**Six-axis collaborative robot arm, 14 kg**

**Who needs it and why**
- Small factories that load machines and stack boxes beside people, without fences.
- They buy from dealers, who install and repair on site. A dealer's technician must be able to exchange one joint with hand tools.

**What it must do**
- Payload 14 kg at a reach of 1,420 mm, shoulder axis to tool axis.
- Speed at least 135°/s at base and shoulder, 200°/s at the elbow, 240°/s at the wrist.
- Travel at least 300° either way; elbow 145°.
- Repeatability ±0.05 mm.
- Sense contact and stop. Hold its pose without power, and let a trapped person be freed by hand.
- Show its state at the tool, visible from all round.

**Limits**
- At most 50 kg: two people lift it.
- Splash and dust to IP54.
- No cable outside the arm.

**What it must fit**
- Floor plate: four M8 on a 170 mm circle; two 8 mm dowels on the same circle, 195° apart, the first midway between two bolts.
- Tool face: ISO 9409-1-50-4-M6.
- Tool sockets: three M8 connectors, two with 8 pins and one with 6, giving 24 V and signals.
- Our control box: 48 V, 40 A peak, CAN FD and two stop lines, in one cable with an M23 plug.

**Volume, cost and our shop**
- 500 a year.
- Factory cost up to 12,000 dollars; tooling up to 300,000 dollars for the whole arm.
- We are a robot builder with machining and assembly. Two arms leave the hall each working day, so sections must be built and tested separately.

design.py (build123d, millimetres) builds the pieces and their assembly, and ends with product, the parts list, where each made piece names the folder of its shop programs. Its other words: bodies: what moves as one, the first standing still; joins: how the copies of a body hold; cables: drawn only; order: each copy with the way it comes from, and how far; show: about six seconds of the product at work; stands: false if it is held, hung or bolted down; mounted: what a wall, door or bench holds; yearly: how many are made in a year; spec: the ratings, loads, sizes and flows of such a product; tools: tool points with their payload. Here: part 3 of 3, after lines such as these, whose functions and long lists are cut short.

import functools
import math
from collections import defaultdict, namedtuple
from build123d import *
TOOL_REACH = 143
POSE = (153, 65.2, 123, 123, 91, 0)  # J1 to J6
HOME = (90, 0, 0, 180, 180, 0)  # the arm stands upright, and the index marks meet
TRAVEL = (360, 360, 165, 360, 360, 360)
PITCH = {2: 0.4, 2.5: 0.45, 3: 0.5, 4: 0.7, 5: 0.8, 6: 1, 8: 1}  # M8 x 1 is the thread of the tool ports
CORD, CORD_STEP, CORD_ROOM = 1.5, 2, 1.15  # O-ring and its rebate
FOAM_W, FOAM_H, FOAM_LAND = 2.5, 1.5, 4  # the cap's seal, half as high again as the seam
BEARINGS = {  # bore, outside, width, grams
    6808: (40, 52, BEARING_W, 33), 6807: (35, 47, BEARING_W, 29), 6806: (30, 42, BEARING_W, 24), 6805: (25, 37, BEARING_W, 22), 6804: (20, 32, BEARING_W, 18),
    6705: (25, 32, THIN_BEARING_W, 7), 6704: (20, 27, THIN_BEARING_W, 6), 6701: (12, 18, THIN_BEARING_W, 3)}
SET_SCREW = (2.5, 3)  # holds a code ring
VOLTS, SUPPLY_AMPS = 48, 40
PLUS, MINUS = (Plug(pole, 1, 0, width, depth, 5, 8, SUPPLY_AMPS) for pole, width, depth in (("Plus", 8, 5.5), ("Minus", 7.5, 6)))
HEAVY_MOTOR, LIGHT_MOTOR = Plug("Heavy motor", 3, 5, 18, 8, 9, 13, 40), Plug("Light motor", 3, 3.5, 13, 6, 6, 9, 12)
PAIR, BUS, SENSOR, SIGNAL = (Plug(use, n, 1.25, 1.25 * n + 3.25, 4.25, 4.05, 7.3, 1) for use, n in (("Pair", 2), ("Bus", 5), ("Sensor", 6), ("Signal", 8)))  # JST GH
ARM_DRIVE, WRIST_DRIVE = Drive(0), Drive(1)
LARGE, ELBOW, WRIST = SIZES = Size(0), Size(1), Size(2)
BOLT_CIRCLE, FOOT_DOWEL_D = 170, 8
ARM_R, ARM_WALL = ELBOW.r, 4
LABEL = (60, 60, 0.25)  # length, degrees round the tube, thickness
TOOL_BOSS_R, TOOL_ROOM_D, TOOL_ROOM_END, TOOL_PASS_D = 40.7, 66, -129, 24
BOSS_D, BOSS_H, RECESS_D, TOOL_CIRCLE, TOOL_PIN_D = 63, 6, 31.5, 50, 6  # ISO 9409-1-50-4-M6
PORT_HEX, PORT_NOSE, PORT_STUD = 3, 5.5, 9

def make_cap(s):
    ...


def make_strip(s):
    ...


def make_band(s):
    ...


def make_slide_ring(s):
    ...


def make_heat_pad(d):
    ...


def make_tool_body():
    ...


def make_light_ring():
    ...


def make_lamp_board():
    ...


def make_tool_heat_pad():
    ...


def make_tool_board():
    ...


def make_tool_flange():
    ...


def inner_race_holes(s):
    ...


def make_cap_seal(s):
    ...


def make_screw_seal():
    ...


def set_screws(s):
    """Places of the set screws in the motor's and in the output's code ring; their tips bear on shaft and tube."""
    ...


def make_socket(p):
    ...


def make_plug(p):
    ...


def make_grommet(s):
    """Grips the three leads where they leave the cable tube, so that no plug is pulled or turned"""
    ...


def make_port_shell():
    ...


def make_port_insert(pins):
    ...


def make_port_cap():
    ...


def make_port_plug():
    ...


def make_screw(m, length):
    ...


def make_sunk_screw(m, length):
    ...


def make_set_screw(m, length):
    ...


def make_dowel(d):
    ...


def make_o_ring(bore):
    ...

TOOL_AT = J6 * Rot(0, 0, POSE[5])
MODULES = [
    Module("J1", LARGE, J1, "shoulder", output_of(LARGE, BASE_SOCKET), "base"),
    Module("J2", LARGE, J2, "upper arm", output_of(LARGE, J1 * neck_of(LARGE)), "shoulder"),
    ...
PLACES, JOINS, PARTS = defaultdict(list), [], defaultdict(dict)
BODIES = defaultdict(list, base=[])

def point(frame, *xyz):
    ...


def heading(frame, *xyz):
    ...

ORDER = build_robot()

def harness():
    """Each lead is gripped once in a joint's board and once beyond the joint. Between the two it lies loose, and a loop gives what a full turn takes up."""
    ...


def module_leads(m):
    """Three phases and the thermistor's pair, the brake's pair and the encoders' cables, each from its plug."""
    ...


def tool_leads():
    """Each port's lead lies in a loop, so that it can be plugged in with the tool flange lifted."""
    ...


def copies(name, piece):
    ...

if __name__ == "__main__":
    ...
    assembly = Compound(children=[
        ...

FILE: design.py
        *copies("Wrist heat pad", make_heat_pad(WRIST_DRIVE)),  # Wrist heat pad
        *copies("Wrist board grommet", make_grommet(WRIST)),  # Wrist board grommet
        *copies("Wrist slide ring", make_slide_ring(WRIST)),  # Wrist slide ring
        *copies("Wrist band", make_band(WRIST)),  # Wrist band
        *copies("Tool body", make_tool_body()),  # Tool body
        *copies("Tool board", make_tool_board()),  # Tool board
        *copies("Signal socket", make_socket(SIGNAL)),  # Signal socket
        *copies("Signal plug", make_plug(SIGNAL)),  # Signal plug
        *copies("Lamp board", make_lamp_board()),  # Lamp board

        *copies("Light ring", make_light_ring()),  # Light ring
        *copies("Tool heat pad", make_tool_heat_pad()),  # Tool heat pad
        *copies("Tool O-ring", make_o_ring(TOOL_ROOM_D)),  # Tool O-ring
        *copies("Tool flange", make_tool_flange()),  # Tool flange
        *copies("Port shell", make_port_shell()),  # Port shell
        *copies("Tool port 8 pins", make_port_insert(8)),  # Tool port 8 pins
        *copies("Tool port 6 pins", make_port_insert(6)),  # Tool port 6 pins
        *copies("Port plug", make_port_plug()),  # Port plug
        *copies("Port cap", make_port_cap()),  # Port cap
        *copies("Large cap seal", make_cap_seal(LARGE)),  # Large cap seal
        *copies("Large cap", make_cap(LARGE)),  # Large cap
        *copies("Screw seal", make_screw_seal()),  # Screw seal
        *copies("Large strip", make_strip(LARGE)),  # Large strip
        *copies("Elbow cap seal", make_cap_seal(ELBOW)),  # Elbow cap seal
        *copies("Elbow cap", make_cap(ELBOW)),  # Elbow cap
        *copies("Elbow strip", make_strip(ELBOW)),  # Elbow strip
        *copies("Wrist cap seal", make_cap_seal(WRIST)),  # Wrist cap seal
        *copies("Wrist cap", make_cap(WRIST)),  # Wrist cap
        *copies("Wrist strip", make_strip(WRIST)),  # Wrist strip
        *copies("Cap screw M2.5x6", make_screw(2.5, 6)),  # Cap screw M2.5x6
        *copies("Cap screw M2.5x8", make_screw(2.5, 8)),  # Cap screw M2.5x8
        *copies("Cap screw M2x5", make_screw(2, 5)),  # Cap screw M2x5
        *copies("Cap screw M3x10", make_screw(3, 10)),  # Cap screw M3x10
        *copies("Cap screw M3x16", make_screw(3, 16)),  # Cap screw M3x16
        *copies("Cap screw M3x20", make_screw(3, 20)),  # Cap screw M3x20
        *copies("Cap screw M3x25", make_screw(3, 25)),  # Cap screw M3x25
        *copies("Cap screw M3x35", make_screw(3, 35)),  # Cap screw M3x35
        *copies("Cap screw M3x40", make_screw(3, 40)),  # Cap screw M3x40
        *copies("Cap screw M3x45", make_screw(3, 45)),  # Cap screw M3x45
        *copies("Cap screw M3x6", make_screw(3, 6)),  # Cap screw M3x6
        *copies("Cap screw M3x8", make_screw(3, 8)),  # Cap screw M3x8
        *copies("Cap screw M4x10", make_screw(4, 10)),  # Cap screw M4x10
        *copies("Cap screw M4x12", make_screw(4, 12)),  # Cap screw M4x12
        *copies("Cap screw M4x16", make_screw(4, 16)),  # Cap screw M4x16
        *copies("Cap screw M4x30", make_screw(4, 30)),  # Cap screw M4x30
        *copies("Cap screw M5x20", make_screw(5, 20)),  # Cap screw M5x20
        *copies("Cap screw M5x35", make_screw(5, 35)),  # Cap screw M5x35
        *copies("Countersunk screw M3x10", make_sunk_screw(3, 10)),  # Countersunk screw M3x10
        *copies("Countersunk screw M3x8", make_sunk_screw(3, 8)),  # Countersunk screw M3x8
        *copies("Countersunk screw M4x12", make_sunk_screw(4, 12)),  # Countersunk screw M4x12
        *copies("Set screw M2.5x3", make_set_screw(*SET_SCREW)),  # Set screw M2.5x3
        *copies("Dowel 3x8", make_dowel(3)),  # Dowel 3x8
        *copies("Dowel 4x8", make_dowel(4)),  # Dowel 4x8
    ])


CHARCOAL, ORANGE = "#3b3a38 paint", "#ee7420 paint"
PAYLOAD, TOOL_POINT = 14, point(TOOL_AT, 0, 0, -TOOL_REACH)


def made(name, material, finish, **more):
    return {name: {"folder": name.lower().replace(" ", "_"), "material": material, "finish": finish, **more}}


def bought(name, sold_as, material, finish, grams, **more):
    return {name: {"bought": sold_as, "material": material, "finish": finish, "grams": grams, **more}}


def thread(male, m, place, length):
    return {"male": male, "d": m, "pitch": PITCH[m], "from": point(place, 0, 0, 0), "to": point(place, 0, 0, -length)}


def module_pieces(s):
    n, g, paint, holes = s.name, s.grams, ORANGE if s is WRIST else CHARCOAL, inner_race_holes(s)
    gear = f"strain wave reducer, hat type with crossed roller bearing, size {s.gear}, ratio {s.ratio}"
    motor = f"frameless servo motor {s.stator_d} x {s.stack}, {VOLTS} V, {s.torque_per_amp} Nm/A, {s.motor_peak} Nm peak, with thermistor"
    brake = f"spring-applied disc brake {s.brake_d} mm, {s.brake_torque} Nm, 24 V, with hand release"
    motor_screw, output_screw = ([thread(False, SET_SCREW[0], p, SET_SCREW[1])] for p in set_screws(s))
    return [
        made(f"{n} housing", "aluminium A356", paint), made(f"{n} cap", "aluminium A380", paint),
        made(f"{n} strip", "ABS", "#f0eeea plastic" if s is WRIST else "#f5821f plastic"), made(f"{n} band", "rubber NBR", "black rubber"),
        made(f"{n} slide ring", "acetal (POM)", "black plastic"), made(f"{n} output flange", "aluminium 7075-T6", "aluminium"),
        made(f"{n} cable tube", "stainless steel 304", "stainless steel"), made(f"{n} motor shaft", "alloy steel 42CrMo4", "steel"),
        made(f"{n} rear plate", "aluminium 6061-T6", "aluminium"), made(f"{n} drive carrier", "aluminium 6061-T6", "aluminium"),
        made(f"{n} seal sleeve", "bearing steel 100Cr6", "steel"), made(f"{n} cable bush", "acetal (POM)", "black plastic"),
        bought(f"{n} flexspline", gear, "steel", "steel", g["flexspline"]), bought(f"{n} outer race", gear, "steel", "steel", g["outer"]),
        bought(f"{n} inner race", gear, "steel", "steel", g["inner"], threads=[thread(False, s.gear_m, p, holes.depth) for p in holes.places]),
        bought(f"{n} circular spline", gear, "ductile iron", "steel", g["spline"]), bought(f"{n} wave generator", gear, "steel", "steel", g["cam"]),
        bought(f"{n} stator", motor, "steel", "copper", g["stator"]), bought(f"{n} rotor", motor, "steel", "blackened steel", g["rotor"]),
        bought(f"{n} brake body", brake, "steel", "zinc steel", g["brake"]), bought(f"{n} brake disc", brake, "steel", "blackened steel", g["disc"]),
        bought(f"{n} wave spring", f"bearing preload wave spring for a {s.rear_seat_d} mm bore", "spring steel", "blackened steel", g["spring"], flexible=True),
        bought(f"{n} snap ring", f"snap ring for shafts SW{s.front_d}", "spring steel", "blackened steel", g["clip"], flexible=True),
        bought(f"{n} cap seal", f"closed-cell EPDM foam tape {FOAM_W}x{FOAM_H}, self-adhesive, cut to length", "foam", "black rubber", 0.4),
        bought(f"{n} motor code ring", f"magnetic code ring on set-screw hub, {s.ring_d} mm bore", "aluminium", "dark grey plastic", 2 * s.drive.motor_ring_r - 18, threads=motor_screw),
        bought(f"{n} output code ring", f"absolute magnetic code ring on set-screw hub, 20 bit, {s.tube_seat_d} mm bore", "aluminium", "dark grey plastic", s.tube_bore // 2 + 4, threads=output_screw),
        *(bought(f"{n} {use} seal", f"rotary shaft seal {a}x{b}x{w}", "rubber NBR" if use == "output" else "rubber FKM", "black rubber", round((b * b - a * a) * w / 1200))
          for use, (a, b, w) in s.seals.items()),
        bought(f"{n} board grommet", f"split cable grommet for three leads, {2 * s.drive.hole_r} mm hole", "rubber EPDM", "black rubber", round(s.drive.hole_r ** 2 / 90, 1)),
        {f"{n} O-ring": {"bought": f"ORING {s.o_ring_d}x{CORD}"}},
        *(bought(f"Bearing {number} {part} ring", f"ball bearing {number}-2Z", "steel", "steel", round(BEARINGS[number][3] * share))
          for number in (s.front_bearing, s.rear_bearing, s.tube_bearing) for part, share in (("inner", 0.35), ("outer", 0.65)))]


def all_pieces():
    nose = Pos(0, 0, PORT_HEX + PORT_NOSE)
    rows = [row for s in SIZES for row in module_pieces(s)]
    for d in (ARM_DRIVE, WRIST_DRIVE):
        rows += [made(f"{d.name} heat pad", "silicone", "#7fa0c8 rubber"), made(f"{d.name} drive board", "FR4", "green"),
                 bought(f"{d.name} cable clip", f"split screw-on clip for three leads, {d.power_d} mm", "PA6", "black plastic", 1.5)]
    for p in (PLUS, MINUS, HEAVY_MOTOR, LIGHT_MOTOR, PAIR, BUS, SENSOR, SIGNAL):
        rating = f"{p.pitch} mm pitch, {p.amps} A{', JST GH' * (p.amps == 1)}" if p.pitch else f"coded {p.name.lower()}, {p.amps} A"
        rows += [bought(f"{p.name} {half}", f"keyed {p.ways}-way {kind}, {rating}", "PA6", "#e8e2d0 plastic", round(p.width * p.depth * p.socket / 900, 1))
                 for half, kind in (("socket", "board header"), ("plug", "crimp plug"))]
    rows += [
        made("Base", "aluminium A356", CHARCOAL), made("Closure", "aluminium 5052-H32", "aluminium"), made("Closure gasket", "rubber NBR", "black rubber"),
        made("Arm flare", "aluminium 6061-T6", CHARCOAL), made("Arm tube", "aluminium 6061-T6", CHARCOAL), made("Arm end", "aluminium 6061-T6", "aluminium"),
        bought("Release label", f"printed self-adhesive label {LABEL[0]} x {round(math.radians(LABEL[1]) * ARM_R)} mm, 'Hold the arm up before you free a brake'", "PC", "#f7c600 plastic", 1),
        made("Forearm", "aluminium A356", ORANGE), made("Tool body", "aluminium 6061-T6", "aluminium"), made("Tool flange", "aluminium 6061-T6", "aluminium"),
        made("Light ring", "PC", "#58e070 plastic"), made("Lamp board", "FR4", "white"), made("Tool board", "FR4", "green"), made("Tool heat pad", "silicone", "#7fa0c8 rubber"),
        {"Tool O-ring": {"bought": f"ORING {TOOL_ROOM_D}x{CORD}"}}, bought("Screw seal", "bonded sealing washer M4, 4.5x7x1", "steel", "zinc steel", 0.2),
        bought("Output read head", "magnetic encoder read head, 3.3 V, SPI, chainable", "PA6", "black plastic", 2),
        bought("Motor read head", "magnetic encoder read head with battery-free turn counter, 3.3 V, SPI", "PA6", "black plastic", 2),
        bought("Inlet connector", f"angled M23 hybrid panel connector with flange gasket and plugged leads, {VOLTS} V {SUPPLY_AMPS} A on paired pins, earth and bus", "brass", "nickel", 110),
        bought("Port shell", "M8 panel housing with O-ring, IEC 61076-2-104", "brass", "nickel", 5, threads=[thread(True, 8, Location(), PORT_STUD - 1), thread(True, 8, nose, PORT_NOSE)]),
        *(bought(f"Tool port {pins} pins", f"M8 pin insert with seal and plugged leads, {pins} pins, IEC 61076-2-104", "PA6", "black plastic", 2) for pins in (8, 6)),
        bought("Port cap", "M8 sealing cap with tether", "TPU", "black plastic", 1, threads=[thread(False, 8, nose, PORT_NOSE)]),
        bought("Port plug", "M8 metal sealing cap", "brass", "nickel", 3, threads=[thread(False, 8, nose, PORT_NOSE)])]
    for name in PLACES:
        for kind, standard in (("Cap screw ", "ISO4762 "), ("Countersunk screw ", "ISO10642 "), ("Set screw ", "ISO4026 "), ("Dowel ", "ISO2338 ")):
            rows += [{name: {"bought": name.replace(kind, standard)}}] * name.startswith(kind)
    return {name: piece for row in rows for name, piece in row.items()}


def axes():
    """Joints, rotors, couples and drives. The circular spline turns with the motor, by one part in the ratio plus one.

    Rated and peak are the gear's limits for mean and for repeated torque; the motors reach the peak with 36, 24 and 10 A at 70% efficiency,
    and at top speed their back-EMF is 43, 40 and 39 V. With the full payload held out level, J2 and J3 work between rated and peak:
    their gears are the largest that the barrels take, and the controller limits the mean torque over a cycle.
    No axis has a hard stop: the controller limits each, and knows its turn from the counter in the motor's read head, which counts without power.
    The elbow folds to its limits only with the wrist turned clear of the upper arm.
    """
    joints, couples, drives = [], [], []
    for k, m in enumerate(MODULES):
        s, parts, zero = m.size, PARTS[m.name], HOME[k] - POSE[k]
        carried = k < 2  # J1 and J2 ride on their own outputs
        on, moves = (m.output_link, m.link) if carried else (m.link, m.output_link)
        at, axis = point(m.at, 0, 0, -s.barrel), heading(m.at, 0, 0, -1 if m.name == "J3" else 1)
        joints += [{"name": m.name, "type": "hinge", "on": on, "moves": moves, "at": at, "axis": axis, "range": [round(zero - TRAVEL[k], 1), round(zero + TRAVEL[k], 1)]},
                   {"name": f"{m.name} motor", "type": "hinge", "on": m.link, "moves": f"{m.name} rotor", "at": point(m.at, 0, 0, s.motor_floor), "axis": axis}]
        couples.append({"follows": f"{m.name} motor", "drive": m.name, "ratio": (s.ratio + 1) * (-1 if carried else 1), "between": [parts["wave generator"], parts["flexspline" if carried else "circular spline"]], "unit": True})
        drives.append({"joint": m.name, "by": [parts["stator"], parts["rotor"]], "rated": s.rated, "peak": s.peak, "speed": s.speed, "brake": True})
    return {"joints": joints, "couples": couples, "drives": drives}


product = {
    "name": "Six-axis collaborative robot arm, 14 kg",
    "yearly": 500,
    "pieces": all_pieces(),
    "bodies": dict(BODIES),
    "joins": JOINS,
    **axes(),
    "tools": [{"on": "Tool flange-1", "at": TOOL_POINT, "payload_kg": PAYLOAD}],
    # Rails. 48 V, 40 A peak: from the control box, which has a slow 30 A fuse and the braking resistor and limits the axes' joint demand, through the inlet
    #   connector, and from board to board along the red and black leads. Every plug of that chain bears 40 A, and every lead the fuse's current.
    #   The arm carries no mains; the connector's shell earths the base.
    #   12 V, 0.5 A: a fused converter on each drive board, for its gate drivers. 3.3 V, 0.3 A: a regulator on each board, for controller, bus and encoders.
    #   24 V, 3 A: a fused converter on the tool board, for the lamps and the three ports, each behind a resettable fuse.
    # Each motor: the bridge on its own drive board, by three phase leads; its thermistor: an input of that board, by the white pair.
    # Each brake: two switches in series on that board, pulsed to 24 V, by the blue pair. Without power, a lever under the cap frees it.
    # Each read head: a serial input of that board, by a grey cable; the two on the output's ring are chained.
    # The violet cable carries the bus and two stop lines. The stop button, on the pendant, drops both. Either alone takes the supply from every gate driver
    #   and every brake, without software: the bridges go dead and the brakes close, while encoders and gripper keep their power.
    # The bus is CAN FD, ended in the control box and on the tool board. The middle port has a CAN bus of its own
    "cables": [*harness(), *(lead for m in MODULES for lead in module_leads(m)), *tool_leads()],
    "order": ORDER,
    "show": [
        {"move": {"J1": 29, "J2": -91, "J3": -13, "J4": 11, "J5": -1, "J6": -180}, "seconds": 1.3},
        {"move": {"J2": -109, "J3": -7, "J4": -13}, "seconds": 0.6},
        {"move": {"J2": -70, "J3": -30, "J4": 15}, "seconds": 0.7},
        {"move": {"J1": 80, "J3": -50, "J5": 60, "J6": 0}, "seconds": 1},
        {"move": {"J1": 125, "J2": -92, "J3": -15, "J4": 12, "J5": -1, "J6": 190}, "seconds": 1.1},
        {"move": {"J2": -110, "J3": -9, "J4": -12}, "seconds": 0.6},
        {"move": {"J1": 0, "J2": 0, "J3": 0, "J4": 0, "J5": 0, "J6": 0}, "seconds": 1.5}],
    "stands": False,
    "mounted": ["Base-1"],
    "spec": {"grams": 42000, "volts": VOLTS, "ip": 54, "mates": [["Base-1", f"PCD {BOLT_CIRCLE}"], ["Tool flange-1", f"PCD {TOOL_CIRCLE}"]],
             "loads": [{"on": "Tool flange-1", "newtons": round(9.81 * PAYLOAD), "way": [0, 0, -1], "at": TOOL_POINT}]},
}
